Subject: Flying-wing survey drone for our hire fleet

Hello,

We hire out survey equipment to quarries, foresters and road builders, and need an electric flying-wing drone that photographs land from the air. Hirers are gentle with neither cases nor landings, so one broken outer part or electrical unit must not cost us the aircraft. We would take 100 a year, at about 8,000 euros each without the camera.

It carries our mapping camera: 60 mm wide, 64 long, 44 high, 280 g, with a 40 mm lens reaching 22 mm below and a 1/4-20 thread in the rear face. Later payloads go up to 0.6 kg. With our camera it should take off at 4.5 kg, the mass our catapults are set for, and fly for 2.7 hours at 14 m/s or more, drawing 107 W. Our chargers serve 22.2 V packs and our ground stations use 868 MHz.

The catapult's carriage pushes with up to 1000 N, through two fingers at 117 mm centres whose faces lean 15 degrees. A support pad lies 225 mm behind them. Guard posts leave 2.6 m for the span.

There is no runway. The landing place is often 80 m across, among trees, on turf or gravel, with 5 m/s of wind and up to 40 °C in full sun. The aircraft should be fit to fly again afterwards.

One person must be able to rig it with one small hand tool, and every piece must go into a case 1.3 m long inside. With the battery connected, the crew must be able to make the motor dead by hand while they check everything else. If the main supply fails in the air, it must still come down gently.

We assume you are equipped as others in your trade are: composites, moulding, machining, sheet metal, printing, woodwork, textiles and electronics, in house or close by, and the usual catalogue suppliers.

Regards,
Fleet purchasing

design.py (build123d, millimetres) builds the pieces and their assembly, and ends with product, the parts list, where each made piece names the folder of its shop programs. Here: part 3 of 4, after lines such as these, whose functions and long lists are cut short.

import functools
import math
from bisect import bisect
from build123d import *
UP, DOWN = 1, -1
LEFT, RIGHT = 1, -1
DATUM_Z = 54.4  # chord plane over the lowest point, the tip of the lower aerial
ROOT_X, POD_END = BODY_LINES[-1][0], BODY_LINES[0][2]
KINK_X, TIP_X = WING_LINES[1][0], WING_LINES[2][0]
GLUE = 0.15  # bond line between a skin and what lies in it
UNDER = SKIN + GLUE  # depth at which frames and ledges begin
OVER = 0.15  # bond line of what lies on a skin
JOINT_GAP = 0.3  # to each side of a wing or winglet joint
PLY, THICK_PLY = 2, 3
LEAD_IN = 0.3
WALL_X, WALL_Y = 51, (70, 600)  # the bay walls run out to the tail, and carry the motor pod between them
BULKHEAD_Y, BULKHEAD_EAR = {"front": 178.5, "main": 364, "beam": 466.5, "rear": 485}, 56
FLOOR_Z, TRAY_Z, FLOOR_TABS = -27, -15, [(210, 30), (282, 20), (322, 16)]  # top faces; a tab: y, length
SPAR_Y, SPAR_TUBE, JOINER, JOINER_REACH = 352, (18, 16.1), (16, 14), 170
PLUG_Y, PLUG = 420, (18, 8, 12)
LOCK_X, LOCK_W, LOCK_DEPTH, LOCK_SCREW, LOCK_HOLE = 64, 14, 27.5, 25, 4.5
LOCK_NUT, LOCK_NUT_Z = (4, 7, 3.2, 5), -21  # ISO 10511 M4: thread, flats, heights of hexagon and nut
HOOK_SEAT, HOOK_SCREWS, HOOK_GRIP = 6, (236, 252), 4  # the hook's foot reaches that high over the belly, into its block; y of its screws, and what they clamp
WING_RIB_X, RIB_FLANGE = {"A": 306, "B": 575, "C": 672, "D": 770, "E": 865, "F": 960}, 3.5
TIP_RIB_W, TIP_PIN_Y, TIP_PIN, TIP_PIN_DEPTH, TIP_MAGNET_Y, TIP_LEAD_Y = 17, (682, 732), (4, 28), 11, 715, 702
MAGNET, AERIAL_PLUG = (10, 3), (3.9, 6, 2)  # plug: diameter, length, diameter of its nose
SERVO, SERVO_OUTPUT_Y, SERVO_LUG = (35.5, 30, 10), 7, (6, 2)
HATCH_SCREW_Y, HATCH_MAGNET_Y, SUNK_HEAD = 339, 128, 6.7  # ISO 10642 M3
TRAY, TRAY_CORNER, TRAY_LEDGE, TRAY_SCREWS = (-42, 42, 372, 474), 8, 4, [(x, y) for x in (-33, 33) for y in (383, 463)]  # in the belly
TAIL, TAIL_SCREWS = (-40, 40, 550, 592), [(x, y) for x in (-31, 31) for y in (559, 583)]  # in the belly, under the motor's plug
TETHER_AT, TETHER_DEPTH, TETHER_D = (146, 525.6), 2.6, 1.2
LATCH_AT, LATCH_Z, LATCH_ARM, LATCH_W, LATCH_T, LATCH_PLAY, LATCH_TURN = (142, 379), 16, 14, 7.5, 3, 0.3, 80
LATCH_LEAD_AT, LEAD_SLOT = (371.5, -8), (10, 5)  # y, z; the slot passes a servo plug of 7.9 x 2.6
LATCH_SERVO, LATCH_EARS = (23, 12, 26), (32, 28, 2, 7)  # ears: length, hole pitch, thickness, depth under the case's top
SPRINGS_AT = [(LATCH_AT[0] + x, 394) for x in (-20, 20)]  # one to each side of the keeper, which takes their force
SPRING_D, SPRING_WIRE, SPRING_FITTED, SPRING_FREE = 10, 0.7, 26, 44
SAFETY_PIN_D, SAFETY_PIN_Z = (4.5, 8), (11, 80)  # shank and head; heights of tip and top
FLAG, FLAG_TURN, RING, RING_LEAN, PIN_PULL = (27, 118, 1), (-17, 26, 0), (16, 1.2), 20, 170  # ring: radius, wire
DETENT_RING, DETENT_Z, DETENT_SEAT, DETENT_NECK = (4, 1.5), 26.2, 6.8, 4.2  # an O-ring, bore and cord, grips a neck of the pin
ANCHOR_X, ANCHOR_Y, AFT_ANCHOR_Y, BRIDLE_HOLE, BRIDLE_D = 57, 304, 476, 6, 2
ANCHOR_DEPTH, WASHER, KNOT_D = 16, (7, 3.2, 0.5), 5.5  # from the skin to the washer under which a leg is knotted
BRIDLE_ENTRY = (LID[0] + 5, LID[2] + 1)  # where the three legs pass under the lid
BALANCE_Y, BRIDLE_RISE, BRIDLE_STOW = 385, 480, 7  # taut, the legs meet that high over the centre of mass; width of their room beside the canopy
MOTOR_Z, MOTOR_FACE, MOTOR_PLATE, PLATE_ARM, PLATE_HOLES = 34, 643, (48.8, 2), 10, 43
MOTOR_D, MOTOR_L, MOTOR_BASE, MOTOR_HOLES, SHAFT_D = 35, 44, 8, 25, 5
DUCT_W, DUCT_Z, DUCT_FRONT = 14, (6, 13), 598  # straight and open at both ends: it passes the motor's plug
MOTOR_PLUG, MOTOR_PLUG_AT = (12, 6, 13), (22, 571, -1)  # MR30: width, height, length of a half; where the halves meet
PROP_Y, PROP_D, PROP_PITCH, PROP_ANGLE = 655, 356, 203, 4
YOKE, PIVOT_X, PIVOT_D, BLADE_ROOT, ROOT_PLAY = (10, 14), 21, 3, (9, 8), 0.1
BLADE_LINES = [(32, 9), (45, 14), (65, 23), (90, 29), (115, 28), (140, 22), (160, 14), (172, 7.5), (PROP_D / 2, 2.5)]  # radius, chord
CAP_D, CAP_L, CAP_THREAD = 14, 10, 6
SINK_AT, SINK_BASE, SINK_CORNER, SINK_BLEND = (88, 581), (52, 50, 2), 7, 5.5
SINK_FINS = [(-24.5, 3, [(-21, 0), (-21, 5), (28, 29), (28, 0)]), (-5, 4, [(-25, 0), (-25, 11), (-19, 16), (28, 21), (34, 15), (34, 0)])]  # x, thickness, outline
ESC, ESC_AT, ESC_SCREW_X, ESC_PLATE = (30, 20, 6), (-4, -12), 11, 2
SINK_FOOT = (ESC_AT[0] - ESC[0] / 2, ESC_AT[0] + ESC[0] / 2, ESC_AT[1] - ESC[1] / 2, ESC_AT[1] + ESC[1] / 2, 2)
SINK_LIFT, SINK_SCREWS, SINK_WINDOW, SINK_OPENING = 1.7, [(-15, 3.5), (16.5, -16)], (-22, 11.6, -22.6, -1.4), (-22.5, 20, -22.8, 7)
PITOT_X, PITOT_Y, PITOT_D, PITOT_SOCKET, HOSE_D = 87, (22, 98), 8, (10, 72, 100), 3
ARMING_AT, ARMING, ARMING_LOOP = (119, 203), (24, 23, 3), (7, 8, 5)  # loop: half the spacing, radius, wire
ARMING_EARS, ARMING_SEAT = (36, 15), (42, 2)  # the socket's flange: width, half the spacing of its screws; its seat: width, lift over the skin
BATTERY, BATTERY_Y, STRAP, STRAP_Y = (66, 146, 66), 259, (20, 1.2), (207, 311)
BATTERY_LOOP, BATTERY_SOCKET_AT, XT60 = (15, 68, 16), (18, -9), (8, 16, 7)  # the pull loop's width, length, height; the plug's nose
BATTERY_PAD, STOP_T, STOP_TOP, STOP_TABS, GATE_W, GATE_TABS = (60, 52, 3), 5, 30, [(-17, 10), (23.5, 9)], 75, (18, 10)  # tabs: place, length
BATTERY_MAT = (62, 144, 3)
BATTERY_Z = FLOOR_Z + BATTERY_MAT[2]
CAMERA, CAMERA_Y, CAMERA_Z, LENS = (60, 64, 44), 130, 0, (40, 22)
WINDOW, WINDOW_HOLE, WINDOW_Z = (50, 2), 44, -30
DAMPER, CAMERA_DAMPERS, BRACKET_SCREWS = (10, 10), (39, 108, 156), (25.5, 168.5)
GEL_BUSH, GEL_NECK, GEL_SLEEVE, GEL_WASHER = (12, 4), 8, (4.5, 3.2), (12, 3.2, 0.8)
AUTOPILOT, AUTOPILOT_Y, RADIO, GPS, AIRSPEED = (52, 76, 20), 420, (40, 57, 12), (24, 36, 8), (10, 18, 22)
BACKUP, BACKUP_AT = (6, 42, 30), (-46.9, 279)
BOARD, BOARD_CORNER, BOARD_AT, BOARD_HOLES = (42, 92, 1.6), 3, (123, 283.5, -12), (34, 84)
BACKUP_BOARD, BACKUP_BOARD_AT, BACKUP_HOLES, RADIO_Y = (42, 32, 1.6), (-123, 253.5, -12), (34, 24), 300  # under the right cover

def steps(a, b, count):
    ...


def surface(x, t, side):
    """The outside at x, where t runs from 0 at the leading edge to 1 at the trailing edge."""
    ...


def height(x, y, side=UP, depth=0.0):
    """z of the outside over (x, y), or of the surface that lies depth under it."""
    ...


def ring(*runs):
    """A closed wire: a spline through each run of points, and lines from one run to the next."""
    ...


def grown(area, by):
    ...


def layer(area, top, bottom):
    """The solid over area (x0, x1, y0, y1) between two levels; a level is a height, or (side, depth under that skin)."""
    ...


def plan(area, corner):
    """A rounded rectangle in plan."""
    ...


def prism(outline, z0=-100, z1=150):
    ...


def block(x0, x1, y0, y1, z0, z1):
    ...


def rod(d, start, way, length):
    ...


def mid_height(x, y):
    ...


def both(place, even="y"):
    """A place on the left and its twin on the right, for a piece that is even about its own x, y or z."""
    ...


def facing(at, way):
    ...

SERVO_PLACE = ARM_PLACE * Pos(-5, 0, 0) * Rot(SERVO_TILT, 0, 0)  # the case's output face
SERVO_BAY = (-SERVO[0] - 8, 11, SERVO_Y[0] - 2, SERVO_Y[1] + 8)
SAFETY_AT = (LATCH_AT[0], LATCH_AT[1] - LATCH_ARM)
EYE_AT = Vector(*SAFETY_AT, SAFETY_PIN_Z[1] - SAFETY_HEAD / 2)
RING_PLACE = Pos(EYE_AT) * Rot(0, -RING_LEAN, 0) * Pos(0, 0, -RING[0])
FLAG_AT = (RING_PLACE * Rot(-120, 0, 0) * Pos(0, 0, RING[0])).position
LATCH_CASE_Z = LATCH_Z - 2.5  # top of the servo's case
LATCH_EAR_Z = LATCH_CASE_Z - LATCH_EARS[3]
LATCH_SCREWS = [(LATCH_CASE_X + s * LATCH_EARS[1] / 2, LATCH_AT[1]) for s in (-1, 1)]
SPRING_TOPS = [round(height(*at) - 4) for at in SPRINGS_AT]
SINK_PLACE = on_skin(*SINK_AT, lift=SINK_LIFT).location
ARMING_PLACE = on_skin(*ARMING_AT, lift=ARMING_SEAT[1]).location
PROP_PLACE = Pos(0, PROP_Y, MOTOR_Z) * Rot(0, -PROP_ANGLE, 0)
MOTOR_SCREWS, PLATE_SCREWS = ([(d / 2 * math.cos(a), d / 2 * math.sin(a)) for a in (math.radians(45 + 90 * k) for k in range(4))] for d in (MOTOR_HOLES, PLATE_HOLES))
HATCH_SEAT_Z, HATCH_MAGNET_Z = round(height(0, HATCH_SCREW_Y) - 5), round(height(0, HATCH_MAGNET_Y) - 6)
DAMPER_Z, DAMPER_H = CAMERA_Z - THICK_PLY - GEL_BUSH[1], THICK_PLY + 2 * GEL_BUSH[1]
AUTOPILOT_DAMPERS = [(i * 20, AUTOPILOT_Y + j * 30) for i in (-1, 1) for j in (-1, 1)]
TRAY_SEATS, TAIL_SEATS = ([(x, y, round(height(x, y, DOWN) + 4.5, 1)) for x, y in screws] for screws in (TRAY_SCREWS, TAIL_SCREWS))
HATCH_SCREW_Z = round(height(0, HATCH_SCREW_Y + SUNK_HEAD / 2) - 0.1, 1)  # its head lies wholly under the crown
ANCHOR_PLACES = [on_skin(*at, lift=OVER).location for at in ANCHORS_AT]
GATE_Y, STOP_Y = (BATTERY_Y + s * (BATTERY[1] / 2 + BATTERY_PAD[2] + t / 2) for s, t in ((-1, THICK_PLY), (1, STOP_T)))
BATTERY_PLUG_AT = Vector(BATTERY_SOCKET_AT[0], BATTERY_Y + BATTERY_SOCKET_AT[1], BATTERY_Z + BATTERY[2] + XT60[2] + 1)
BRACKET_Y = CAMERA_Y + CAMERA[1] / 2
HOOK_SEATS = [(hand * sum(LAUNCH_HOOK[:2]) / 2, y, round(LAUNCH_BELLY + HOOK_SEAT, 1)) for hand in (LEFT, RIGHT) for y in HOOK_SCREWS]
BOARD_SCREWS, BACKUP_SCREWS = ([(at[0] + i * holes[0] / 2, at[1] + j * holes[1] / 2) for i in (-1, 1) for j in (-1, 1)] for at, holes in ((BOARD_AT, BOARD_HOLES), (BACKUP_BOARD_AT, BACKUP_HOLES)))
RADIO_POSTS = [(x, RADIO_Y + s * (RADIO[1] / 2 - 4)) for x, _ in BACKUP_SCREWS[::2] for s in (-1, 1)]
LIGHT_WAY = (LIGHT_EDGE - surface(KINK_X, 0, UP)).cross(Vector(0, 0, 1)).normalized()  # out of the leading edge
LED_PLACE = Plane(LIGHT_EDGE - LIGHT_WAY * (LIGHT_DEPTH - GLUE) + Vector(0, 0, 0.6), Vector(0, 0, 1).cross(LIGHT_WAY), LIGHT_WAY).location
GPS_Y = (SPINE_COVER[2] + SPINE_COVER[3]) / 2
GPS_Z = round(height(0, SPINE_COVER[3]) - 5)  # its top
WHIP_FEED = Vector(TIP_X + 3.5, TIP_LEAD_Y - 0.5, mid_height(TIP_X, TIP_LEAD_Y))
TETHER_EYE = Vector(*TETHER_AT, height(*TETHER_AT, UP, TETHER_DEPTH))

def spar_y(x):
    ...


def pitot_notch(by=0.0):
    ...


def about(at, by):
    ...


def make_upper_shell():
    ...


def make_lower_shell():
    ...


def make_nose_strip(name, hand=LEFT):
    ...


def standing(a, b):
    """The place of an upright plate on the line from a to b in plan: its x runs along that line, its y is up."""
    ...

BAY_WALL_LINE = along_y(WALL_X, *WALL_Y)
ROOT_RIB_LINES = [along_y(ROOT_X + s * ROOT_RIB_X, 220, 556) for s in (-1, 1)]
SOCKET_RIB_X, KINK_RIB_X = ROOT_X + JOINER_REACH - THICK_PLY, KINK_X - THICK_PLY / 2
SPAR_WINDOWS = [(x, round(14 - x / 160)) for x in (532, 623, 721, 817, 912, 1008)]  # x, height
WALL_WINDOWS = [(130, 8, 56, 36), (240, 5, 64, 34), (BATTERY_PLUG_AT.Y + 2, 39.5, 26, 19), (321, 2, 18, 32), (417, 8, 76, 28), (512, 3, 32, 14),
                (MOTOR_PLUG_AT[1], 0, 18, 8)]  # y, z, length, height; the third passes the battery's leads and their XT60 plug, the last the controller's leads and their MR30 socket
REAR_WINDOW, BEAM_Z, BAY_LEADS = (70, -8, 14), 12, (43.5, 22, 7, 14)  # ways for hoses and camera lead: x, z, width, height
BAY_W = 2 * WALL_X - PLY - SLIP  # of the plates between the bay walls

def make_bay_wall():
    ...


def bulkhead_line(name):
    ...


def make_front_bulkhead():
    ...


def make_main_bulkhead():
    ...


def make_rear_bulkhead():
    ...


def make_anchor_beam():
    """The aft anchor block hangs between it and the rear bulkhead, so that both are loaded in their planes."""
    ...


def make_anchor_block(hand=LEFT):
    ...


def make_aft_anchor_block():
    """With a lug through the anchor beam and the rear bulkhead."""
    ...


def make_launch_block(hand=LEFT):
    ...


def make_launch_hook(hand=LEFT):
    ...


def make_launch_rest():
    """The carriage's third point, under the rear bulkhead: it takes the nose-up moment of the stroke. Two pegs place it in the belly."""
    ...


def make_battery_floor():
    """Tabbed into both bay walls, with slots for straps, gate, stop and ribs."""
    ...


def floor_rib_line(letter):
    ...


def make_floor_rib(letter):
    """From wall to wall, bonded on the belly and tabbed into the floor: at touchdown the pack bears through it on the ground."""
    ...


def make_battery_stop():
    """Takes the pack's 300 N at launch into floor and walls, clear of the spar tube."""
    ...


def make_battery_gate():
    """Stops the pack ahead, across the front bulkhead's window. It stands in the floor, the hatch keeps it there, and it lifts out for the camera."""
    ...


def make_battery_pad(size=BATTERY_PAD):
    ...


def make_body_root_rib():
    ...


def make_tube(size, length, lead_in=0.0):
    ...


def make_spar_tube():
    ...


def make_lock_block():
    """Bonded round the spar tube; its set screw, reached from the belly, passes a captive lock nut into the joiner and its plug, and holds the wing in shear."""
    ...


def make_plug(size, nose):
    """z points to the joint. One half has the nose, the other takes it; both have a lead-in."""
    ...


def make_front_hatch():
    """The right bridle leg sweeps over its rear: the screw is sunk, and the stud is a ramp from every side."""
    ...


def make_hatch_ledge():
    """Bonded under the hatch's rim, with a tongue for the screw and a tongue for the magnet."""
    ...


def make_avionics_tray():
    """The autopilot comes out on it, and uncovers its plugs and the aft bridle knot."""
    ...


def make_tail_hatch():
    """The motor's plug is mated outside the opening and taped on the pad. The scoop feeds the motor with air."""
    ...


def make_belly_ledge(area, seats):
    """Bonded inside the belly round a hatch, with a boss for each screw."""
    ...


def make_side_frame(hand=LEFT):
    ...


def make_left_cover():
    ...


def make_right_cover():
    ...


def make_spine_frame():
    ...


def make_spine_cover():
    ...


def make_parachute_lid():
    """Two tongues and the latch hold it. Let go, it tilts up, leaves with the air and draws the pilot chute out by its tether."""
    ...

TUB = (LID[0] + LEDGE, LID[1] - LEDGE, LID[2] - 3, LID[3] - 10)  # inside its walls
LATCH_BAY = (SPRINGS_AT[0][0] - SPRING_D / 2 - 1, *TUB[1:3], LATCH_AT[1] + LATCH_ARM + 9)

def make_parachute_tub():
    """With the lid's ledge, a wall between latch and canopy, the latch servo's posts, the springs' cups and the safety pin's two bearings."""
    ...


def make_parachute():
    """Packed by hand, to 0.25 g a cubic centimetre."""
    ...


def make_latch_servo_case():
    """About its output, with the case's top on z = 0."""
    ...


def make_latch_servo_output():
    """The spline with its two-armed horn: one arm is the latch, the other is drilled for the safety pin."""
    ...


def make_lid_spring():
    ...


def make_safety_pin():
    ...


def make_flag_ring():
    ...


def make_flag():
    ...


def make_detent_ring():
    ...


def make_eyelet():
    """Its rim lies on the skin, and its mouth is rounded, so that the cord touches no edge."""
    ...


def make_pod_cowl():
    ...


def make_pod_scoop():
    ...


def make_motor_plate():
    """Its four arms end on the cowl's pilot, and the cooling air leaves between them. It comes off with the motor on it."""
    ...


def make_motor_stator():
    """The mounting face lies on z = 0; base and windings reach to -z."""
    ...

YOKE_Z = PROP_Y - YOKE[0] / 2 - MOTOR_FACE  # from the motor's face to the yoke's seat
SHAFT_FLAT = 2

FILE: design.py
def make_motor_rotor():
    with BuildPart() as part:
        with BuildSketch(Plane.XZ):
            r, end = SHAFT_D / 2, YOKE_Z + YOKE[0] + CAP_THREAD - 1
            Polygon((0, -MOTOR_L), (MOTOR_D / 2 - 3, -MOTOR_L), (MOTOR_D / 2, -MOTOR_L + 3), (MOTOR_D / 2, -MOTOR_BASE - 0.5), (14.3, -MOTOR_BASE - 0.5), (14.3, -MOTOR_L + 4.9),
                    (r, -MOTOR_L + 4.9), (r, 0.1), (4.5, 0.1), (4.5, YOKE_Z), (r, YOKE_Z), (r, end), (0, end), align=None)
        revolve(axis=Axis.Z)
        add(block(-3, 3, -4, -SHAFT_FLAT, YOKE_Z + 2, YOKE_Z + YOKE[0] - 2), mode=Mode.SUBTRACT)
    return part.part


FORK_X = PIVOT_X - BLADE_ROOT[0] / 2 - 0.03  # the shoulder that stops a blade


def make_yoke():
    """The shaft runs along y, the pivots along z."""
    with BuildPart() as part:
        with BuildSketch():
            SlotCenterToCenter(2 * PIVOT_X, YOKE[0])
            with GridLocations(2 * PIVOT_X, 0, 2, 1):
                Circle(PIVOT_D / 2 + 0.05, mode=Mode.SUBTRACT)
        extrude(amount=YOKE[1] / 2, both=True)
        chamfer([edge for edge in part.edges().filter_by(GeomType.CIRCLE) if edge.radius < PIVOT_D], LEAD_IN)
        with GridLocations(2 * FORK_X + 20, 0, 2, 1):
            Box(20, 20, BLADE_ROOT[1] + ROOT_PLAY, mode=Mode.SUBTRACT)
        with Locations(Plane.XZ.offset(YOKE[0] / 2)):
            CounterSinkHole((SHAFT_D + 0.03) / 2, SHAFT_D / 2 + LEAD_IN, counter_sink_angle=90)
        add(rod(3, (0, 0, 0), (0, 0, 1), YOKE[1]), mode=Mode.SUBTRACT)  # M3 for the set screw
    return part.part


CAP_NOSE, CAP_BORE, CAP_KEY, CAP_PILOT = 3.5, 4.2, 5, 5.1


def make_hub_cap():
    with BuildPart() as part:
        Cylinder(CAP_D / 2, CAP_L, align=(Align.CENTER, Align.CENTER, Align.MIN))
        fillet(part.edges().sort_by(Axis.Z)[-1], CAP_NOSE)
        add(rod(SHAFT_D, (0, 0, 0), (0, 0, 1), CAP_THREAD), mode=Mode.SUBTRACT)
        add(rod(CAP_PILOT, (0, 0, CAP_THREAD), (0, 0, 1), CAP_L), mode=Mode.SUBTRACT)  # the tap runs out in it
        with BuildSketch(Plane.XY.offset(CAP_THREAD)):  # hexagon socket
            RegularPolygon(CAP_KEY / 2, 6, major_radius=False)
        extrude(amount=CAP_L - CAP_THREAD, mode=Mode.SUBTRACT)
    return part.part


def make_blade():
    """About its pivot; the heel on the root meets the yoke when it is open."""
    def section(radius, chord):
        root = radius == BLADE_LINES[0][0]
        pitch = math.degrees(math.atan(PROP_PITCH / (2 * math.pi * radius)))
        thick = 6.5 if root else max(5 * 45 / radius * min(chord / 14, 1), 0.8)
        return Pos(radius - PIVOT_X, 0, 0) * Rot(90 + pitch, 0, 0) * Wire.make_ellipse((chord - 2 * root) / 2, thick / 2, Plane.YZ)

    half = BLADE_ROOT[0] / 2
    with BuildPart() as part:
        with BuildSketch():
            Circle(half)
            Polygon((-half, -half), (12, -half), (12, half), (0, half), (-half, 0), align=None)
            Circle(PIVOT_D / 2 + 0.03, mode=Mode.SUBTRACT)
        extrude(amount=BLADE_ROOT[1] / 2, both=True)
        add(Solid.make_loft([section(*row) for row in BLADE_LINES]))
    return part.part


ESC_SCREWS = [(ESC_AT[0] + s * ESC_SCREW_X, ESC_AT[1]) for s in (-1, 1)]


def sink_plan():
    with BuildSketch(mode=Mode.PRIVATE) as outline:
        RectangleRounded(*SINK_BASE[:2], SINK_CORNER)
        for x, thick, fin in SINK_FINS:
            with Locations((x, fin[0][0])):
                Rectangle(thick, fin[-1][0] - fin[0][0], align=(Align.CENTER, Align.MIN))
        offset(amount=SINK_BLEND)
        offset(amount=-SINK_BLEND)  # blends the inside corners
    return outline.sketch


def make_heat_sink():
    x0, x1, y0, y1, depth = SINK_FOOT
    with BuildPart() as part:
        extrude(sink_plan(), amount=SINK_BASE[2], dir=(0, 0, 1))
        for x, thick, outline in SINK_FINS:
            with BuildSketch(Plane.YZ.offset(x)):
                Polygon(*outline[::-1], align=None)
            extrude(amount=thick / 2, both=True)
        extrude(plan((x0, x1, y0, y1), 3), amount=-depth)  # reaches through the skin, and covers the controller's whole heat plate
        add([rod(2.5, (x, y, 0), (0, 0, 1), SINK_BASE[2]) for x, y in SINK_SCREWS], mode=Mode.SUBTRACT)
        add([rod(2, (x, y, -depth), (0, 0, 1), depth + SINK_BASE[2]) for x, y in ESC_SCREWS], mode=Mode.SUBTRACT)  # M2
    return part.part


def make_sink_seat():
    """Bonded on the skin round the window; flat on top, with a post for each screw."""
    x, y = SINK_AT
    with BuildPart() as part:
        add(SINK_PLACE * prism(plan((-SINK_BASE[0] / 2 + 1, SINK_BASE[0] / 2 - 1, -SINK_BASE[1] / 2, 12), SINK_CORNER - 1), -3, 0))
        add(layer((x - 29, x + 28, y - 29, y + 14), (UP, -OVER), -20), mode=Mode.SUBTRACT)
        for u, v in SINK_SCREWS:
            add(SINK_PLACE * rod(5.6, (u, v, -0.4), (0, 0, -1), 5.1))
            add(SINK_PLACE * rod(1.7, (u, v, 1), (0, 0, -1), 8), mode=Mode.SUBTRACT)
        add(SINK_PLACE * prism(plan(SINK_WINDOW, 1), -8, 1), mode=Mode.SUBTRACT)
    return part.part


# Equipment


def make_unit(size, corner=2):
    """A bought box, standing on z = 0."""
    with BuildPart() as part:
        with BuildSketch():
            RectangleRounded(size[0], size[1], corner)
        extrude(amount=size[2])
    return part.part


def make_motor_controller():
    """Its heat plate lies on top, with two screw holes; all leads leave at the inboard end."""
    with BuildPart() as part:
        add(make_unit(ESC, 3))
        for x in (-ESC_SCREW_X, ESC_SCREW_X):
            add([rod(2.4, (x, 0, 0), (0, 0, 1), ESC[2]), rod(4.4, (x, 0, 0), (0, 0, 1), ESC[2] - ESC_PLATE)], mode=Mode.SUBTRACT)
    return part.part


def make_battery():
    """Eighteen 21700 cells lie lengthwise between end plates. A pull loop and the XT60 socket stand on top."""
    (width, length, high), top = BATTERY_LOOP, BATTERY[2]
    with BuildPart() as part:
        add(make_unit(BATTERY))
        with BuildSketch(Plane.YZ):
            with Locations((0, top)):
                RectangleRounded(length, 2 * high, 12)
                RectangleRounded(length - 2 * STRAP[1], 2 * (high - STRAP[1]), 12 - STRAP[1], mode=Mode.SUBTRACT)
        extrude(amount=width / 2, both=True)
        add(Pos(*BATTERY_SOCKET_AT, top) * make_unit((XT60[0] + 4, XT60[1] + 4, XT60[2] + 1)))
        add(Pos(*BATTERY_SOCKET_AT, top + 1) * make_unit(XT60, 1), mode=Mode.SUBTRACT)
    return part.part


def make_battery_plug():
    with BuildPart() as part:
        add(make_unit((XT60[0] + 6, XT60[1] + 2, 10)))
        add(Pos(0, 0, -XT60[2]) * make_unit((XT60[0] + 0.04, XT60[1] + 0.04, XT60[2]), 1))  # it sticks in its socket
    return part.part


def make_pitot_socket():
    def section(x):
        return ring([surface(x, t, UP) for t in steps(0, 0.3, 10)], [surface(x, t, DOWN) for t in steps(0.3, 0, 10)])

    d, y0, y1 = PITOT_SOCKET
    with BuildPart() as part:
        add(Solid.make_loft([section(x) for x in steps(PITOT_X - 12, PITOT_X + 12, 4)]))
        add(prism(pitot_notch(-GLUE)), mode=Mode.INTERSECT)
        add(rod(d, (PITOT_X, y0, 0), (0, 1, 0), y1 - y0))
        add(rod(PITOT_D, (PITOT_X, y0, 0), (0, 1, 0), PITOT_Y[1] - y0), mode=Mode.SUBTRACT)  # reamed: the tube is a push fit
        add(rod(2 * HOSE_D + 0.6, (PITOT_X, y0, 0), (0, 1, 0), y1 - y0), mode=Mode.SUBTRACT)
    return part.part


def make_pitot_tube():
    length = PITOT_Y[1] - PITOT_Y[0]
    with BuildPart() as part:
        with BuildSketch(Plane.XZ):
            Polygon((1, 0), (PITOT_D / 2, 0), (PITOT_D / 2, length - 7), (2, length), (1, length), align=None)
        revolve(axis=Axis.Z)
    return part.part


def make_arming_seat():
    """Bonded on the skin round the opening; flat on top, with a post for each screw of the socket."""
    across, along = ARMING_SEAT[0] / 2, ARMING[1] / 2
    with BuildPart() as part:
        add(ARMING_PLACE * prism(plan((-across, across, -along, along), 3), -5, 0))
        add(layer(about(ARMING_AT, 28), (UP, -OVER), -20), mode=Mode.SUBTRACT)
        for x in (-ARMING_EARS[1], ARMING_EARS[1]):
            add(ARMING_PLACE * rod(5.6, (x, 0, -0.4), (0, 0, -1), 6.1))
            add(ARMING_PLACE * rod(1.7, (x, 0, 1), (0, 0, -1), 8), mode=Mode.SUBTRACT)
        add(ARMING_PLACE * prism(plan((-8.3, 8.3, -8.3, 8.3), 3.3), -9, 1), mode=Mode.SUBTRACT)
    return part.part


def make_arming_socket():
    with BuildPart() as part:
        add(make_unit((ARMING_EARS[0], ARMING[1], 1)))
        add([rod(2.5, (x, 0, 0), (0, 0, 1), 1) for x in (-ARMING_EARS[1], ARMING_EARS[1])], mode=Mode.SUBTRACT)
        add(prism(plan((-8, 8, -8, 8), 3), -14, 0))
        add(block(-6, 6, -6, 6, -9, 1), mode=Mode.SUBTRACT)
    return part.part


def make_arming_plug():
    with BuildPart() as part:
        add(make_unit(ARMING))
        add(block(-6, 6, -6, 6, -9, 0))
        with GridLocations(2 * ARMING_LOOP[0], 2 * ARMING_LOOP[1], 2, 2):
            with Locations((0, 0, ARMING[2])):
                Hole(ARMING_LOOP[2] / 2, 2)
    return part.part


def make_arming_loop():
    _, radius, wire = ARMING_LOOP
    with BuildPart() as part:
        with BuildLine(Plane.YZ):
            Line((-radius, 0), (-radius, 7))
            CenterArc((0, 7), radius, 180, -180)
            Line((radius, 7), (radius, 0))
        with BuildSketch():
            with Locations((0, -radius)):
                Circle(wire / 2)
        sweep()
    return part.part


def make_strap():
    """Round pack, mat and floor; the pack stands on z = 0."""
    under = BATTERY_MAT[2] + PLY
    with BuildPart() as part:
        with BuildSketch(Plane.XZ):
            with Locations((0, (BATTERY[2] - under) / 2)):
                RectangleRounded(BATTERY[0] + 2 * STRAP[1], BATTERY[2] + under + 2 * STRAP[1], STRAP[1])
                Rectangle(BATTERY[0], BATTERY[2] + under, mode=Mode.SUBTRACT)
        extrude(amount=STRAP[0] / 2, both=True)
    return part.part


def camera_dampers():
    return [(s * CAMERA_DAMPERS[0], y) for s in (-1, 1) for y in CAMERA_DAMPERS[1:]]

def make_window_ring():
    """Holds the glass on the belly, and carries the camera on four posts that are webbed to the bay walls."""
    with BuildPart() as part:
        add(rod(WINDOW[0] + 6, (0, CAMERA_Y, -45), (0, 0, 1), 45 + WINDOW_Z + WINDOW[1]))
        for x, y in camera_dampers():
            add([rod(9, (x, y, -45), (0, 0, 1), 44 + DAMPER_Z), rod(GEL_BUSH[0], (x, y, DAMPER_Z), (0, 0, -1), 2)])
            add(standing((0, CAMERA_Y), (x, y)) * block(WINDOW[0] / 2 + 1, math.hypot(x, y - CAMERA_Y), -45, WINDOW_Z + 7, -1.5, 1.5))
            add(block(*sorted((x, math.copysign(BAY_W / 2, x))), y - 1.5, y + 1.5, -45, DAMPER_Z - 4))
            add(rod(4, (x, y, DAMPER_Z), (0, 0, -1), 6), mode=Mode.SUBTRACT)
        add(rod(WINDOW_HOLE, (0, CAMERA_Y, -50), (0, 0, 1), 30), mode=Mode.SUBTRACT)
        add(rod(WINDOW[0] + 2, (0, CAMERA_Y, WINDOW_Z), (0, 0, 1), 10), mode=Mode.SUBTRACT)
        add(layer((-WALL_X - 1, WALL_X + 1, CAMERA_Y - 36, CAMERA_Y + 36), (DOWN, UNDER), -60), mode=Mode.SUBTRACT)
    return part.part


def make_gel_bush():
    """Two of them grip the camera frame round each bolted sleeve. They hold it every way, and are solid after 4 mm down and 1.8 mm sideways;
    the lens has 5.8 mm to the glass, and the frame 4 mm to walls and bulkhead."""
    with BuildPart() as part:
        add(rod(GEL_BUSH[0], (0, 0, 0), (0, 0, 1), GEL_BUSH[1]))
        add(rod(GEL_NECK, (0, 0, 0), (0, 0, 1), DAMPER_H / 2))
        add(rod(GEL_SLEEVE[0], (0, 0, 0), (0, 0, 1), DAMPER_H), mode=Mode.SUBTRACT)
    return part.part


def make_camera_frame():
    """Open aft, so that the camera slides out into the battery bay."""
    (x, y0, _), (screw_x, screw_y) = CAMERA_DAMPERS, BRACKET_SCREWS
    with BuildPart() as part:
        with BuildSketch():
            add(plan((-x - 7, x + 7, y0 - 8, screw_y + 4.5), 6))
            with Locations((0, CAMERA_Y + 30)):
                SlotCenterToCenter(60, LENS[0] + 2, rotation=90, mode=Mode.SUBTRACT)
            with Locations(*camera_dampers()):
                Circle(GEL_NECK / 2, mode=Mode.SUBTRACT)
        extrude(amount=-THICK_PLY)
        for u in (-screw_x, screw_x):
            add([rod(8, (u, screw_y, 0), (0, 0, -1), 6), block(u - 1.5, u + 1.5, y0 - 4, screw_y, -6, -1)])
            add(rod(4, (u, screw_y, 0), (0, 0, -1), 6), mode=Mode.SUBTRACT)
    return part.part


TRIPOD_D, TRIPOD_DEPTH, TRIPOD_REACH, TRIPOD_SCREW = 6.35, 5.5, 4.5, 9.5  # ISO 1222: 1/4-20 UNC, the socket's depth and the screw's reach into it
TRIPOD_Z, BRACKET_T = CAMERA[2] / 2, 3


def make_camera_bracket():
    with BuildPart() as part:
        with BuildSketch():
            add(plan((-CAMERA[0] / 2, CAMERA[0] / 2, 0, BRACKET_SCREWS[1] - BRACKET_Y + 4.5), 2))
            with Locations(*[(s * BRACKET_SCREWS[0], BRACKET_SCREWS[1] - BRACKET_Y) for s in (-1, 1)]):
                Circle(1.7, mode=Mode.SUBTRACT)
        extrude(amount=BRACKET_T)
        with BuildSketch(Plane.XZ):
            Polygon((-20, 0), (20, 0), (11, TRIPOD_Z + 9), (-11, TRIPOD_Z + 9), align=None)
        extrude(amount=-BRACKET_T)
        for x in (-9.5, 9.5):
            with BuildSketch(Plane.YZ.offset(x)):  # gussets against the launch
                Polygon((1, 1), (BRACKET_SCREWS[1] - BRACKET_Y + 4, 1), (1, TRIPOD_Z + 8), align=None)
            extrude(amount=1.2, both=True)
        add(rod(14, (0, 0, TRIPOD_Z), (0, 1, 0), TRIPOD_SCREW - TRIPOD_REACH))
        add(rod(6.8, (0, 0, TRIPOD_Z), (0, 1, 0), TRIPOD_SCREW), mode=Mode.SUBTRACT)
    return part.part


def make_camera():
    with BuildPart() as part:
        add(make_unit(CAMERA, 4))
        add(rod(LENS[0], (0, 0, 0), (0, 0, -1), LENS[1]))
        add(rod(TRIPOD_D, (0, CAMERA[1] / 2, TRIPOD_Z), (0, -1, 0), TRIPOD_DEPTH), mode=Mode.SUBTRACT)
    return part.part


def make_board_tray(screws, posts=()):
    """Posts on a rim that follows the belly."""
    (xs, ys), z = zip(*screws, *posts), BOARD_AT[2]
    area = (min(xs), max(xs), min(ys), max(ys))
    with BuildPart() as part:
        add(prism(plan(grown(area, 2), 2), -40, z - 4))
        add(prism(plan(grown(area, -0.5), 2)), mode=Mode.SUBTRACT)
        add([rod(6, (x, y, -40), (0, 0, 1), 40 + z) for x, y in (*screws, *posts)])
        add([rod(1.7, (x, y, z), (0, 0, -1), 9) for x, y in screws], mode=Mode.SUBTRACT)
        add(layer(grown(area, 6), (DOWN, UNDER), -60), mode=Mode.SUBTRACT)
    return part.part


# Connectors on the power board, about its middle: plus and minus, or the middle of a plug
BOARD_PADS = {"battery": ((-11, -26), (-11, -18.8)), "motor": ((11, -26), (11, -18.8)), "arming": ((-3.6, -38), (3.6, -38)), "avionics": ((0, 38),)}


def make_power_board():
    with BuildPart() as part:
        with BuildSketch():
            RectangleRounded(*BOARD[:2], BOARD_CORNER)
            with GridLocations(*BOARD_HOLES, 2, 2):
                Circle(1.35, mode=Mode.SUBTRACT)
            with Locations(*BOARD_PADS["battery"]):
                Circle(1.5, mode=Mode.SUBTRACT)  # the battery's lead is soldered in
        extrude(amount=BOARD[2])
    return part.part


# The middles of the plugs on the backup board, about its own
BACKUP_PLUGS = {"cell": (16.5, 0), "autopilot": (6, 12), "latch": (-7.5, 12)}


def make_backup_board():
    with BuildPart() as part:
        with BuildSketch():
            RectangleRounded(*BACKUP_BOARD[:2], BOARD_CORNER)
            with GridLocations(*BACKUP_HOLES, 2, 2):
                Circle(1.35, mode=Mode.SUBTRACT)
        extrude(amount=BACKUP_BOARD[2])
    return part.part


# Standard parts


def make_screw(d, length, head, high, socket):
    with BuildPart() as part:
        add(rod(d, (0, 0, 0), (0, 0, -1), length))
        if head:
            add(rod(head, (0, 0, 0), (0, 0, 1), high))
            fillet(part.edges().sort_by(Axis.Z)[-1], high * (0.1 if high >= d else 0.7))
        with BuildSketch(Plane.XY.offset(high)):
            RegularPolygon(socket / 2, 6, major_radius=False)
        extrude(amount=-0.55 * (high or d), mode=Mode.SUBTRACT)
    return part.part


def make_sunk_screw(d, length, head, socket):
    """The top of its head lies on z = 0."""
    with BuildPart() as part:
        with BuildSketch(Plane.XZ):
            Polygon((0, -length), (d / 2, -length), (d / 2, (d - head) / 2), (head / 2, 0), (0, 0), align=None)
        revolve(axis=Axis.Z)
        with BuildSketch():
            RegularPolygon(socket / 2, 6, major_radius=False)
        extrude(amount=-0.4 * d, mode=Mode.SUBTRACT)
    return part.part


def make_lock_nut(d, flats, hexagon, high):
    with BuildPart() as part:
        with BuildSketch():
            RegularPolygon(flats / 2, 6, major_radius=False)
        extrude(amount=hexagon)
        add(rod(flats - 0.3, (0, 0, 0), (0, 0, 1), high))
        add(rod(d, (0, 0, 0), (0, 0, 1), high), mode=Mode.SUBTRACT)
    return part.part


def make_insert(d, length):
    with BuildPart() as part:
        add(rod(d + 1, (0, 0, 0), (0, 0, -1), length))
        Hole(d / 2, length)
    return part.part


def make_round(d, length, lead_in=0.0):
    with BuildPart() as part:
        add(rod(d, (0, 0, 0), (0, 0, 1), length))
        if lead_in:
            chamfer(part.edges().filter_by(GeomType.CIRCLE), lead_in)
    return part.part


# Cables


def aloft(point):
    return [round(v, 2) for v in Vector(point) + Vector(0, 0, DATUM_Z)]


def lead(d, finish, *points, start=None, end=None, hand=LEFT, body="airframe", held=None):
    """A cable through points; start and end are its directions there, and held gives others by the number of their point."""
    points = [Vector(p) for p in points]
    legs = [b - a for a, b in zip(points, points[1:])]
    ways = [start or legs[0], *(a.normalized() * b.length + b.normalized() * a.length for a, b in zip(legs, legs[1:])), end or legs[-1]]
    ways = [Vector((held or {}).get(k, way)) for k, way in enumerate(ways)]
    flip = lambda v: Vector(hand * v.X, v.Y, v.Z)
    return {"d": d, "finish": finish, "through": [[body, aloft(flip(p)), [round(v, 3) for v in flip(w.normalized())]] for p, w in zip(points, ways)]}


def servo_lead(*points, **ends):
    """Signal, plus and minus, one over the other."""
    return [lead(1.1, f"{colour} rubber", *(Vector(p) + Vector(0, 0, 1.1 * k) for p in points), **ends) for k, colour in ((1, "white"), (0, "red"), (-1, "black"))]


def pad(name, k=0, dx=0, dy=0, dz=0):
    x, y = BOARD_PADS[name][k]
    return BOARD_AT[0] + x + dx, BOARD_AT[1] + y + dy, BOARD_AT[2] + BOARD[2] + dz


ESC_PLACE = SINK_PLACE * Pos(*ESC_AT, -SINK_FOOT[4] - ESC[2])
AUTOPILOT_Z = TRAY_Z + DAMPER[1]
AIRSPEED_AT = (WALL_X - (PLY + AIRSPEED[0]) / 2, GATE_Y + 5 + AIRSPEED[1] / 2, BAY_LEADS[1] - AIRSPEED[2] / 2)  # inside the front hatch
BRIDLE_APEX, BRIDLE_LINK = Vector(0, BALANCE_Y, BRIDLE_RISE), Vector(TUB[0] + BRIDLE_STOW / 2, TUB[3] - 10, -12)
CORD = "#f0584e fabric"


def bridle_leg(place, lane, *outside):
    """From its knot through the eyelet, over the skin and under the lid. It is as long as from the eyelet to BRIDLE_APEX,
    and what is over lies in a fold beside the canopy; lane is -1, 0 or 1."""
    eye = [(place * Pos(0, 0, z)).position for z in (-ANCHOR_DEPTH - WASHER[2], 0)]
    aside, x, z, bend = Vector(1.9, -1.1) * lane + Vector(-0.3, 1), BRIDLE_LINK.X + 2.1 * lane, BRIDLE_LINK.Z, 3 * BRIDLE_D
    front, entry = LATCH_BAY[3] + 2 * bend, Vector(*BRIDLE_ENTRY, height(*BRIDLE_ENTRY)) + aside
    stowed = [eye[1], *map(Vector, outside), entry, entry + Vector(3.5, 8, -13), Vector(x, LATCH_BAY[3], z + 5.5 * bend)]
    fold = lambda rear: [Vector(x, y, z + k * bend) for y, k in ((front + bend, 4), (rear, 4), (rear + bend, 3), (rear, 2), (front, 2), (front - bend, 1), (front, 0), (BRIDLE_LINK.Y - 2 * bend, 0))]
    length = lambda points: sum((b - a).length for a, b in zip(points, points[1:]))
    rear = front + bend + ((BRIDLE_APEX - eye[1]).length - length([*stowed, *fold(front + bend), BRIDLE_LINK])) / 2
    aft, down, ahead, up = (0, 1, 0), (0, 0, -1), (0, -1, 0), Plane(place).z_dir
    ways = {1: up, **dict(enumerate((aft, aft, down, ahead, ahead, down, aft, aft), len(stowed) + 1))}
    return [lead(BRIDLE_D, CORD, eye[0], *stowed, *fold(rear), BRIDLE_LINK, held=ways), lead(KNOT_D, CORD, eye[0], eye[0] - up * KNOT_D)]


def harness():
    up, down, aft, ahead, out, back = (0, 0, 1), (0, 0, -1), (0, 1, 0), (0, -1, 0), (1, 0, 0), (-1, 0, 0)
    at = lambda place, *p: (place * Pos(*p)).position
    esc = lambda y, beyond=0: at(ESC_PLACE, -ESC[0] / 2 - beyond, y, ESC[2] / 2 - beyond / 10)
    side, front, rear, top = AUTOPILOT[0] / 2, AUTOPILOT_Y - AUTOPILOT[1] / 2, AUTOPILOT_Y + AUTOPILOT[1] / 2, AUTOPILOT_Z + AUTOPILOT[2]
    body_plug, wing_plug = ROOT_X - JOINT_GAP - PLUG[2], ROOT_X + JOINT_GAP + PLUG[2]
    radio = (BACKUP_BOARD_AT[0], RADIO_Y + RADIO[1] / 2, BOARD_AT[2] + RADIO[2] / 2)
    backup = lambda name, dy=0, dz=0: Vector(BACKUP_BOARD_AT) + Vector(*BACKUP_PLUGS[name], BACKUP_BOARD[2]) + Vector(0, dy, dz)
    red, black, grey = "red rubber", "black rubber", "grey plastic"
    bay_x, bay_z, duct_z = *BAY_LEADS[:2], sum(DUCT_Z) / 2
    cables = []
    for k, colour in enumerate((red, black)):
        plug = BATTERY_PLUG_AT + Vector(XT60[0] / 2 + 3, 7.2 * k - 3.6, 5)
        cables += [
            lead(4, colour, plug, (WALL_X, plug.Y + 2, WALL_WINDOWS[2][1] + 3.5), (74, plug.Y + 7, 33), pad("battery", k, -14, 0, 29), pad("battery", k, 0, 0, 8), pad("battery", k), start=out, end=down),
            lead(4, red, at(ARMING_PLACE, 8 * k - 4, 8, -9), pad("arming", k, 0, -14, 24), pad("arming", k, 0, 0, 9), pad("arming", k), start=aft, end=down),
            lead(3.5, colour, pad("motor", k), pad("motor", k, 0, 0, 13 - 5 * k), pad("motor", k, -6, 18 - 3 * k, 31 - 5 * k), (95, 318, 21 - 5 * k), (63, 348, 20 - 5 * k), (60, 372, 19 - 5 * k), (60, 430, 13 - 5 * k),
                 (59, 480, 8 - 5 * k), (58 - k, 530, 6 - 5 * k), (57.5 - 3 * k, 548 + 3 * k, 5.5 - 3.5 * k), esc(3.7 * k - 7.5), start=up, end=out),
        ]
    for k in range(3):
        x, y = 3.2 * (k - 1), 2 + 2.7 * k
        socket, plug = (Vector(MOTOR_PLUG_AT) + Vector(s * MOTOR_PLUG[2], x, 0) for s in (1, -1))
        cables += [
            lead(2.5, black, esc(y), (socket + esc(y)) / 2, socket, start=back, end=back),
            lead(2.5, black, plug, (x - 2, plug.Y + 11 - x, 2.5), (x, DUCT_FRONT, duct_z), (x, MOTOR_FACE - MOTOR_BASE - 3, duct_z), (x, MOTOR_FACE - 3, MOTOR_Z - MOTOR_D / 2),
                 start=back, end=(0, 1, 3), held={1: (0, 1, 0.3), 2: aft, 3: aft}),
        ]
    for k, colour in ((-1, red), (0, "white rubber"), (1, black)):
        cell = Vector(BACKUP_AT[0], BACKUP_AT[1] - BACKUP[1] / 2, -4 + 2 * k)
        cables.append(lead(1.3, colour, cell, (-WALL_X - 2, 251.5, cell.Z + 1), (-76, 251.5 + k, 4 + k), backup("cell", 2.5 * k, 17) + Vector(9, 0, 0), backup("cell", 2.5 * k, 8), backup("cell", 2.5 * k), start=ahead, end=down))
        side_by_side = [backup("latch"), backup("latch", 0, 9), backup("latch", 16, 20), Vector(-128, 330, 12), Vector(-126, 352, 13)]
        stacked = [(-110, 386, 15), (-70, 402, 17), (-side, 404, top + 2.2), (side, 402, top + 2.2), (41.5, 398, 10), (WALL_X, 393, -2), (59, 381, -6), (72, *LATCH_LEAD_AT), (LATCH_BAY[0], *LATCH_LEAD_AT),
                   (LATCH_AT[0] - LATCH_SERVO[1] / 2, LATCH_AT[1] - 4.7, LATCH_LEAD_AT[1])]
        cables.append(lead(1.1, (black, red, "white rubber")[k + 1], *(p + Vector(1.2 * k, 0, 0) for p in side_by_side), *(Vector(p) + Vector(0, 0, 1.2 * k) for p in stacked), start=up, end=out, held={7: out, 8: out, 12: out, 13: out}))
    servo = lambda x: at(SERVO_PLACE, -SERVO[0] - x, SERVO_BAY[3] - 12, 0)
    tip = (TIP_X - JOINT_GAP - AERIAL_PLUG[1], TIP_LEAD_Y, mid_height(TIP_X, TIP_LEAD_Y))
    behind_spar = lambda by: [Vector(x, y := spar_y(x) + by, mid_height(x, y)) for x in WING_RIB_X.values() if x > KINK_X]
    spar_window = Vector(x := SPAR_WINDOWS[-1][0], spar_y(x), mid_height(x, spar_y(x)))
    for hand in (LEFT, RIGHT):
        cables += servo_lead((wing_plug, PLUG_Y - 4, 0), (WING_RIB_X["A"], 440, 3), (SOCKET_RIB_X, 456, 3), (KINK_RIB_X, 466, 3), (522, 497, 3), servo(42) + Vector(0, -3, 1), servo(24) + Vector(0, 0, 0.9), servo(8), servo(0), start=out, hand=hand)
        light = [(wing_plug, PLUG_Y - 7, 0), (WING_RIB_X["A"], 434, 1), (SOCKET_RIB_X, 440, 1), (KINK_RIB_X, 444, 1), *behind_spar(17), spar_window, at(LED_PLACE, 0, 0, -8) + Vector(-24, -2, 0), at(LED_PLACE, 0, 0, -7), LED_PLACE.position]
        cables += [lead(0.8, colour, *(Vector(p) + Vector(0, 0, z) for p in light), start=out, end=LIGHT_WAY, hand=hand) for z, colour in ((0.5, red), (-0.5, black))]
    under_lid = lambda x, y: (x, y, height(x, y, UP, TETHER_DEPTH + 0.5))
    tether = lead(TETHER_D, CORD, TETHER_EYE, under_lid(TETHER_AT[0] - 14, TETHER_AT[1] + 0.5), under_lid(TETHER_AT[0] - 28, TETHER_AT[1] + 0.5), under_lid(TETHER_AT[0] - 36, TUB[3] - 2))
    tether["through"][0][0] = "parachute lid"
    return cables + [
        lead(3.5, grey, pad("avionics"), pad("avionics", 0, 0, 0, 4), pad("avionics", 0, -16, 0, 20), (70, 319, 9), (WALL_X, 321, 10), (39.5, STOP_Y, 13), (35, SPAR_Y, 14), (28, 364, 13), (18, front, 9), start=up, end=aft),
        lead(2, grey, (10, rear, 6), (12, 480, 6), (22, 535, 6), (40, 563, 2), (WALL_X, 566, 2), esc(-0.8), start=aft, end=out),
        lead(2.4, grey, backup("autopilot"), backup("autopilot", 0, 9), backup("autopilot", 17, 21) + Vector(5, 0, 0), (-104, 330, 13), (-98, 352, 13), (-86, 378, 6), (-60, 397, 2), (-side, 400, 2), start=up, end=out),
        *servo_lead((side, 388, 4), (44, 388, 4), (56, 386, 4), (64, 375, 6), (70, 362, 13), (84, 354, 12), (100, 353, 12), (175, 353, 12), (194, 372, 8), (197, 400, 2), (body_plug, PLUG_Y - 4, 0), start=out, end=out),
        *servo_lead((-side, 410, 5), (-100, 412, 3), (-body_plug, PLUG_Y - 4, 0), start=back, end=back),
        lead(2.4, grey, (-side, 392, 9), (-60, 392, 10), (-105, 375, 13), (-117, 352, 14), (radio[0] + 5, radio[1] + 2, 12.5), (radio[0] + 5, radio[1] - 9, BOARD_AT[2] + RADIO[2]), start=back, end=down),
        lead(1.4, black, (radio[0] + 12, *radio[1:]), (-102, 337, -4), (-72, 328, 0), (-WALL_X, 323, 2), (-42, 328, 3), (-39, STOP_Y, 5), (-35, 344, 9), (-24, 348, 11.5), (24, 348, 11), (34.5, 343.5, 7), (39, STOP_Y, 3), (42, 328, 0),
             (WALL_X, 323, -1), (80, 334, 2), (170, 340, 8), (198, 352, 13), (201, 378, 2), (199, 405, -5), (201, 419, -3), (body_plug, PLUG_Y + 4, 0), start=aft, end=out),
        lead(1.4, black, (wing_plug, PLUG_Y + 4, 0), (WING_RIB_X["A"], 448, -1.5), (SOCKET_RIB_X, 448, -1.5), (KINK_RIB_X, 450, 1), *behind_spar(23), (TIP_X - 30, *tip[1:]), tip, start=out, end=out),
        *(lead(0.8, black, WHIP_FEED + Vector(0, 0, a), WHIP_FEED + Vector(0, 0, b)) for a, b in ((1.5, 6), (-1.5, -3.5))),
        lead(2, grey, (8, rear - 6, top), (15, rear - 14, top + 8), (24, 415, top + 8), (12, 390, top + 8), (-12, 390, top + 7), (-22, 412, top + 6), (-10, 423, top + 6), (0, GPS_Y + 5, GPS_Z - GPS[2]), start=up, end=up),
        lead(2, grey, (-15, front, 12), (-25, 364, 15), (-36, 350, 14.5), (-40, STOP_Y, 13.5), (-bay_x, 310, 18), (-bay_x, 280, bay_z), (-bay_x, 200, bay_z), (-bay_x, BULKHEAD_Y["front"], bay_z), (-40, 158, bay_z),
             (-CAMERA[0] / 2, 150, bay_z), start=ahead, end=out),
        lead(2, grey, (10, front, 13), (23, 364, 19), (37, 352, 19), (43, 344, 13), (43.2, STOP_Y, 8), (39.5, 326, 7), (39, 312, 14), (bay_x, 295, bay_z), (bay_x, 240, bay_z), (bay_x, AIRSPEED_AT[1] + AIRSPEED[1] / 2, bay_z), start=ahead, end=ahead),
        *(lead(HOSE_D, "clear", (PITOT_X, PITOT_Y[1], z), (PITOT_X - 2, 112, z), (68, 131, 6 + z), (WALL_X, 143, 13 + 1.2 * z), (bay_x, 164, bay_z - 1 + 1.4 * z), (bay_x, BULKHEAD_Y["front"], bay_z + 1.4 * z),
               (bay_x, AIRSPEED_AT[1] - AIRSPEED[1] / 2, bay_z + 1.4 * z), start=aft, end=aft) for z in (HOSE_D / 2, -HOSE_D / 2)),
        *bridle_leg(ANCHOR_PLACES[0], 1, (60, 313, 59), (64, 345, 55.5), (68, 364, 50)),
        *bridle_leg(ANCHOR_PLACES[1], 0, (-56, 306, 62), (-42, 309, 71), (3, 326, 79), (40, 353, 66), (60.5, 367, 53.5)),
        *bridle_leg(ANCHOR_PLACES[2], -1, (6, 464, 54), (33, 415, 55.5), (52, 383, 53.5), (60.5, 374, 51.5)),
        lead(KNOT_D, CORD, BRIDLE_LINK - Vector(0, 3, 0), BRIDLE_LINK + Vector(0, 3, 0)),  # the link between legs and riser
        lead(3, CORD, BRIDLE_LINK, (TUB[0] + BRIDLE_STOW + 2, BRIDLE_LINK.Y + 3, -3), start=up, end=out),
        lead(1, CORD, *(EYE_AT + Vector(0, y, z) for y, z in ((0, 0.9), (4.5, 1.2), (8, 8), (7, 26), (0, 36), (-7, 26), (-8, 8), (-4.5, 1.2), (0, 0.9))), start=aft, end=aft, body="safety pin"),
        tether,
    ]


if __name__ == "__main__":
    AIR = Pos(0, 0, DATUM_Z)
    pair = lambda place, even="y": [AIR * p for p in both(place, even)]
    motor = AIR * PROP_PLACE * Pos(0, MOTOR_FACE - PROP_Y, 0) * Rot(-90, 0, 0)
    motor_seat = AIR * Pos(0, MOTOR_FACE, MOTOR_Z) * Rot(-90, 0, 0)
    blades = [AIR * PROP_PLACE * Rot(0, turn, 0) * Pos(PIVOT_X, 0, 0) for turn in (0, 180)]
    across_bay = lambda y: AIR * standing((0, y), (1, y))
    bush_seats = [AIR * Pos(x, y, DAMPER_Z) for x, y in camera_dampers()]
    tip_at = lambda x, y: facing((x, y, mid_height(TIP_X, y)), (1, 0, 0))
    tapping, button, nut, insert = make_screw(2.2, 6.5, 4.2, 1.8, 1.5), make_screw(3, 6, 5.7, 1.65, 2), make_lock_nut(3, 5.5, 2.4, 4), make_insert(3, 4)
    damper, magnet = make_round(*DAMPER), make_round(*MAGNET)

    assembly = Compound(children=[
        AIR * make_lower_shell(),  # Lower shell-1
        AIR * make_upper_shell(),  # Upper shell-1
        *[p * make_bay_wall() for p in pair(standing(*BAY_WALL_LINE), "z")],  # Bay wall
        AIR * standing(*bulkhead_line("front")) * make_front_bulkhead(),  # Front bulkhead-1
        AIR * standing(*bulkhead_line("main")) * make_main_bulkhead(),  # Main bulkhead-1
        AIR * standing(*bulkhead_line("rear")) * make_rear_bulkhead(),  # Rear bulkhead-1
        AIR * standing(*bulkhead_line("beam")) * make_anchor_beam(),  # Anchor beam-1
        AIR * make_anchor_block(LEFT),  # Left anchor block-1
        AIR * make_anchor_block(RIGHT),  # Right anchor block-1
        AIR * make_aft_anchor_block(),  # Aft anchor block-1
        AIR * make_nose_strip("body"),  # Body nose strip-1
        AIR * make_nose_strip("shoulder"),  # Shoulder nose strip-1
        AIR * make_launch_rest(),  # Launch rest-1
        AIR * make_launch_block(LEFT),  # Left launch block-1
        AIR * make_launch_block(RIGHT),  # Right launch block-1
        AIR * make_launch_hook(LEFT),  # Left launch hook-1
        AIR * make_launch_hook(RIGHT),  # Right launch hook-1
        *[AIR * facing(seat, (0, 0, -1)) * insert for seat in HOOK_SEATS],  # Hook insert
        *[AIR * facing(seat, (0, 0, -1)) * Pos(0, 0, HOOK_GRIP) * make_screw(3, 8, 5.7, 1.65, 2) for seat in HOOK_SEATS],  # Hook screw
        AIR * Pos(0, 0, FLOOR_Z) * make_battery_floor(),  # Battery floor-1
        AIR * standing(*floor_rib_line("A")) * make_floor_rib("A"),  # Floor rib A-1
        AIR * standing(*floor_rib_line("B")) * make_floor_rib("B"),  # Floor rib B-1
        AIR * standing(*floor_rib_line("C")) * make_floor_rib("C"),  # Floor rib C-1
        AIR * standing(*floor_rib_line("D")) * make_floor_rib("D"),  # Floor rib D-1
        AIR * Pos(0, BATTERY_Y, (FLOOR_Z + BATTERY_Z) / 2) * make_battery_pad(BATTERY_MAT),  # Battery mat-1
        across_bay(STOP_Y) * make_battery_stop(),  # Battery stop-1
        across_bay(GATE_Y) * make_battery_gate(),  # Battery gate-1
        *[across_bay(BATTERY_Y + s * (BATTERY[1] + BATTERY_PAD[2]) / 2) * Pos(0, (FLOOR_Z + STOP_TOP) / 2) * make_battery_pad() for s in (-1, 1)],  # Battery pad
        AIR * make_belly_ledge(TRAY, TRAY_SEATS),  # Tray ledge-1
        AIR * make_avionics_tray(),  # Avionics tray-1
        AIR * make_belly_ledge(TAIL, TAIL_SEATS),  # Tail ledge-1
        AIR * make_tail_hatch(),  # Tail hatch-1
        *[AIR * facing(seat, (0, 0, -1)) * insert for seat in TRAY_SEATS + TAIL_SEATS],  # Tray insert
        *[AIR * facing(seat, (0, 0, -1)) * Pos(0, 0, 2) * button for seat in TRAY_SEATS + TAIL_SEATS],  # Tray screw
        *[p * make_body_root_rib() for p in pair(standing(*ROOT_RIB_LINES[0]), "z")],  # Body root rib
        AIR * Pos(0, SPAR_Y, 0) * make_spar_tube(),  # Spar tube-1
        *[p * make_lock_block() for p in pair(Pos(LOCK_X, SPAR_Y, 0), "x")],  # Lock block
        *[AIR * Pos(hand * LOCK_X, SPAR_Y, LOCK_NUT_Z) * Rot(0, 0, 90) * make_lock_nut(*LOCK_NUT) for hand in (LEFT, RIGHT)],  # Lock nut
        *[p * make_screw(4, LOCK_SCREW, 0, 0, 2) for p in pair(facing((LOCK_X, SPAR_Y, -LOCK_DEPTH), (0, 0, -1)))],  # Wing lock screw
        *[p * make_plug(PLUG, False) for p in pair(Plane((ROOT_X - JOINT_GAP, PLUG_Y, 0), (0, 1, 0), (1, 0, 0)).location)],  # Root socket
        AIR * make_hatch_ledge(),  # Hatch ledge-1
        AIR * make_front_hatch(),  # Front hatch-1
        AIR * Pos(0, HATCH_SCREW_Y, HATCH_SEAT_Z) * insert,  # Hatch insert-1
        AIR * Pos(0, HATCH_SCREW_Y, HATCH_SCREW_Z) * make_sunk_screw(3, 8, SUNK_HEAD, 2),  # Hatch screw-1
        *[AIR * Pos(0, HATCH_MAGNET_Y, z) * magnet for z in (HATCH_MAGNET_Z - MAGNET[1], HATCH_MAGNET_Z + 0.1)],  # Hatch magnet
        AIR * make_side_frame(LEFT),  # Left cover frame-1
        AIR * make_side_frame(RIGHT),  # Right cover frame-1
        AIR * make_left_cover(),  # Left cover-1
        AIR * make_right_cover(),  # Right cover-1
        AIR * make_spine_frame(),  # Spine cover frame-1
        AIR * make_spine_cover(),  # Spine cover-1
        AIR * make_parachute_tub(),  # Parachute tub-1
        AIR * make_parachute(),  # Parachute-1
        AIR * make_parachute_lid(),  # Parachute lid-1
        *[AIR * Pos(*at, top - SPRING_FITTED) * make_lid_spring() for at, top in zip(SPRINGS_AT, SPRING_TOPS)],  # Lid spring
        AIR * Pos(*LATCH_AT, LATCH_CASE_Z) * make_latch_servo_case(),  # Latch servo-1
        AIR * Pos(*LATCH_AT, LATCH_Z) * make_latch_servo_output(),  # Latch-1
        *[AIR * Pos(x, y, LATCH_EAR_Z + LATCH_EARS[2]) * tapping for x, y in LATCH_SCREWS],  # Latch servo screw
        AIR * Pos(*SAFETY_AT, SAFETY_PIN_Z[0]) * make_safety_pin(),  # Safety pin-1
        AIR * Pos(*SAFETY_AT, DETENT_Z) * make_detent_ring(),  # Detent ring-1
        AIR * RING_PLACE * make_flag_ring(),  # Flag ring-1
        AIR * Pos(FLAG_AT) * Rot(*FLAG_TURN) * Pos(0, 0, -FLAG[2] / 2) * make_flag(),  # Flag-1
        *[AIR * p * make_eyelet() for p in ANCHOR_PLACES],  # Bridle anchor
        *[AIR * p * Pos(0, 0, -ANCHOR_DEPTH - WASHER[2]) * make_tube(WASHER[:2], WASHER[2]) for p in ANCHOR_PLACES],  # Anchor washer
        AIR * make_pod_cowl(),  # Pod cowl-1
        AIR * make_pod_scoop(),  # Pod scoop-1
        motor_seat * make_motor_plate(),  # Motor plate-1
        motor_seat * make_motor_stator(),  # Motor stator-1
        motor * make_motor_rotor(),  # Motor rotor-1
        *[motor_seat * Pos(x, y, MOTOR_PLATE[1]) * button for x, y in MOTOR_SCREWS],  # Motor screw
        *[motor_seat * Pos(x, y) * make_insert(2.5, 4) for x, y in PLATE_SCREWS],  # Plate insert
        *[motor_seat * Pos(x, y, MOTOR_PLATE[1]) * make_screw(2.5, 6, 4.7, 1.4, 1.5) for x, y in PLATE_SCREWS],  # Plate screw
        AIR * Plane(MOTOR_PLUG_AT, (0, 1, 0), (-1, 0, 0)).location * make_plug(MOTOR_PLUG, False),  # Motor socket-1

        AIR * Plane(MOTOR_PLUG_AT, (0, 1, 0), (1, 0, 0)).location * make_plug(MOTOR_PLUG, True),  # Motor plug-1
        AIR * PROP_PLACE * make_yoke(),  # Yoke-1
        AIR * PROP_PLACE * Pos(0, 0, SHAFT_FLAT + 5) * make_screw(3, 5, 0, 0, 1.5),  # Yoke set screw-1
        motor * Pos(0, 0, YOKE_Z + YOKE[0]) * make_hub_cap(),  # Hub cap-1
        *[p * make_blade() for p in blades],  # Blade
        *[p * Pos(0, 0, YOKE[1] / 2) * make_screw(3, 20, 5.5, 3, 2.5) for p in blades],  # Pivot screw
        *[p * Pos(0, 0, -YOKE[1] / 2) * Rot(180, 0, 0) * nut for p in blades],  # Pivot nut
        AIR * ESC_PLACE * make_motor_controller(),  # Motor controller-1
        *[AIR * ESC_PLACE * facing((x, 0, ESC[2] - ESC_PLATE), (0, 0, -1)) * make_screw(2, 6, 3.8, 2, 1.5) for x in (-ESC_SCREW_X, ESC_SCREW_X)],  # Controller screw
        AIR * SINK_PLACE * make_heat_sink(),  # Heat sink-1
        AIR * make_sink_seat(),  # Sink seat-1
        *[AIR * SINK_PLACE * Pos(x, y, SINK_BASE[2]) * tapping for x, y in SINK_SCREWS],  # Sink screw
        AIR * make_pitot_socket(),  # Pitot socket-1
        AIR * facing((PITOT_X, PITOT_Y[1], 0), (0, -1, 0)) * make_pitot_tube(),  # Pitot tube-1
        AIR * Pos(*AIRSPEED_AT) * make_unit(AIRSPEED),  # Airspeed sensor-1
        AIR * make_arming_seat(),  # Arming seat-1
        AIR * ARMING_PLACE * make_arming_socket(),  # Arming socket-1
        *[AIR * ARMING_PLACE * Pos(s * ARMING_EARS[1], 0, 1) * tapping for s in (-1, 1)],  # Arming screw
        AIR * ARMING_PLACE * Pos(0, 0, 1) * make_arming_plug(),  # Arming plug-1
        *[AIR * ARMING_PLACE * Pos(s * ARMING_LOOP[0], 0, ARMING[2] - 1) * make_arming_loop() for s in (-1, 1)],  # Arming loop
        AIR * Pos(0, BATTERY_Y, BATTERY_Z) * make_battery(),  # Battery-1
        AIR * Pos(BATTERY_PLUG_AT) * make_battery_plug(),  # Battery plug-1
        *[AIR * Pos(0, y, BATTERY_Z) * make_strap() for y in STRAP_Y],  # Battery strap
        AIR * Pos(*BACKUP_AT, FLOOR_Z) * make_unit(BACKUP),  # Backup battery-1
        AIR * make_window_ring(),  # Window ring-1
        AIR * Pos(0, CAMERA_Y, WINDOW_Z + 0.2) * make_round(*WINDOW),  # Camera window-1
        *[p * turn * make_gel_bush() for turn in (Pos(), Pos(0, 0, DAMPER_H) * Rot(180, 0, 0)) for p in bush_seats],  # Camera damper
        *[p * make_tube(GEL_SLEEVE, DAMPER_H) for p in bush_seats],  # Damper sleeve
        *[p * Pos(0, 0, DAMPER_H) * make_tube(GEL_WASHER[:2], GEL_WASHER[2]) for p in bush_seats],  # Damper washer
        *[p * Pos(0, 0, DAMPER_H + GEL_WASHER[2]) * make_screw(3, 16, 5.7, 1.65, 2) for p in bush_seats],  # Damper screw
        *[p * insert for p in bush_seats],  # Damper insert
        AIR * Pos(0, 0, CAMERA_Z) * make_camera_frame(),  # Camera frame-1
        *[AIR * Pos(s * BRACKET_SCREWS[0], BRACKET_SCREWS[1], CAMERA_Z) * insert for s in (-1, 1)],  # Frame insert
        AIR * Pos(0, CAMERA_Y, CAMERA_Z) * make_camera(),  # Camera-1
        AIR * Pos(0, BRACKET_Y, CAMERA_Z) * make_camera_bracket(),  # Camera bracket-1
        AIR * facing((0, BRACKET_Y + TRIPOD_SCREW - TRIPOD_REACH, CAMERA_Z + TRIPOD_Z), (0, 1, 0)) * make_screw(TRIPOD_D, TRIPOD_SCREW, 11, 3.4, 4),  # Camera screw-1
        *[AIR * Pos(s * BRACKET_SCREWS[0], BRACKET_SCREWS[1], CAMERA_Z + BRACKET_T) * make_screw(3, 8, 5.7, 1.65, 2) for s in (-1, 1)],  # Bracket screw
        *[AIR * Pos(x, y, TRAY_Z) * damper for x, y in AUTOPILOT_DAMPERS],  # Autopilot damper
        AIR * Pos(0, AUTOPILOT_Y, AUTOPILOT_Z) * make_unit(AUTOPILOT, 4),  # Autopilot-1
        AIR * Pos(0, GPS_Y, GPS_Z - GPS[2]) * make_unit(GPS),  # Satellite receiver-1
        AIR * make_board_tray(BOARD_SCREWS),  # Board tray-1
        AIR * make_board_tray(BACKUP_SCREWS, RADIO_POSTS),  # Radio tray-1
        AIR * Pos(*BOARD_AT) * make_power_board(),  # Power board-1
        AIR * Pos(*BACKUP_BOARD_AT) * make_backup_board(),  # Backup board-1
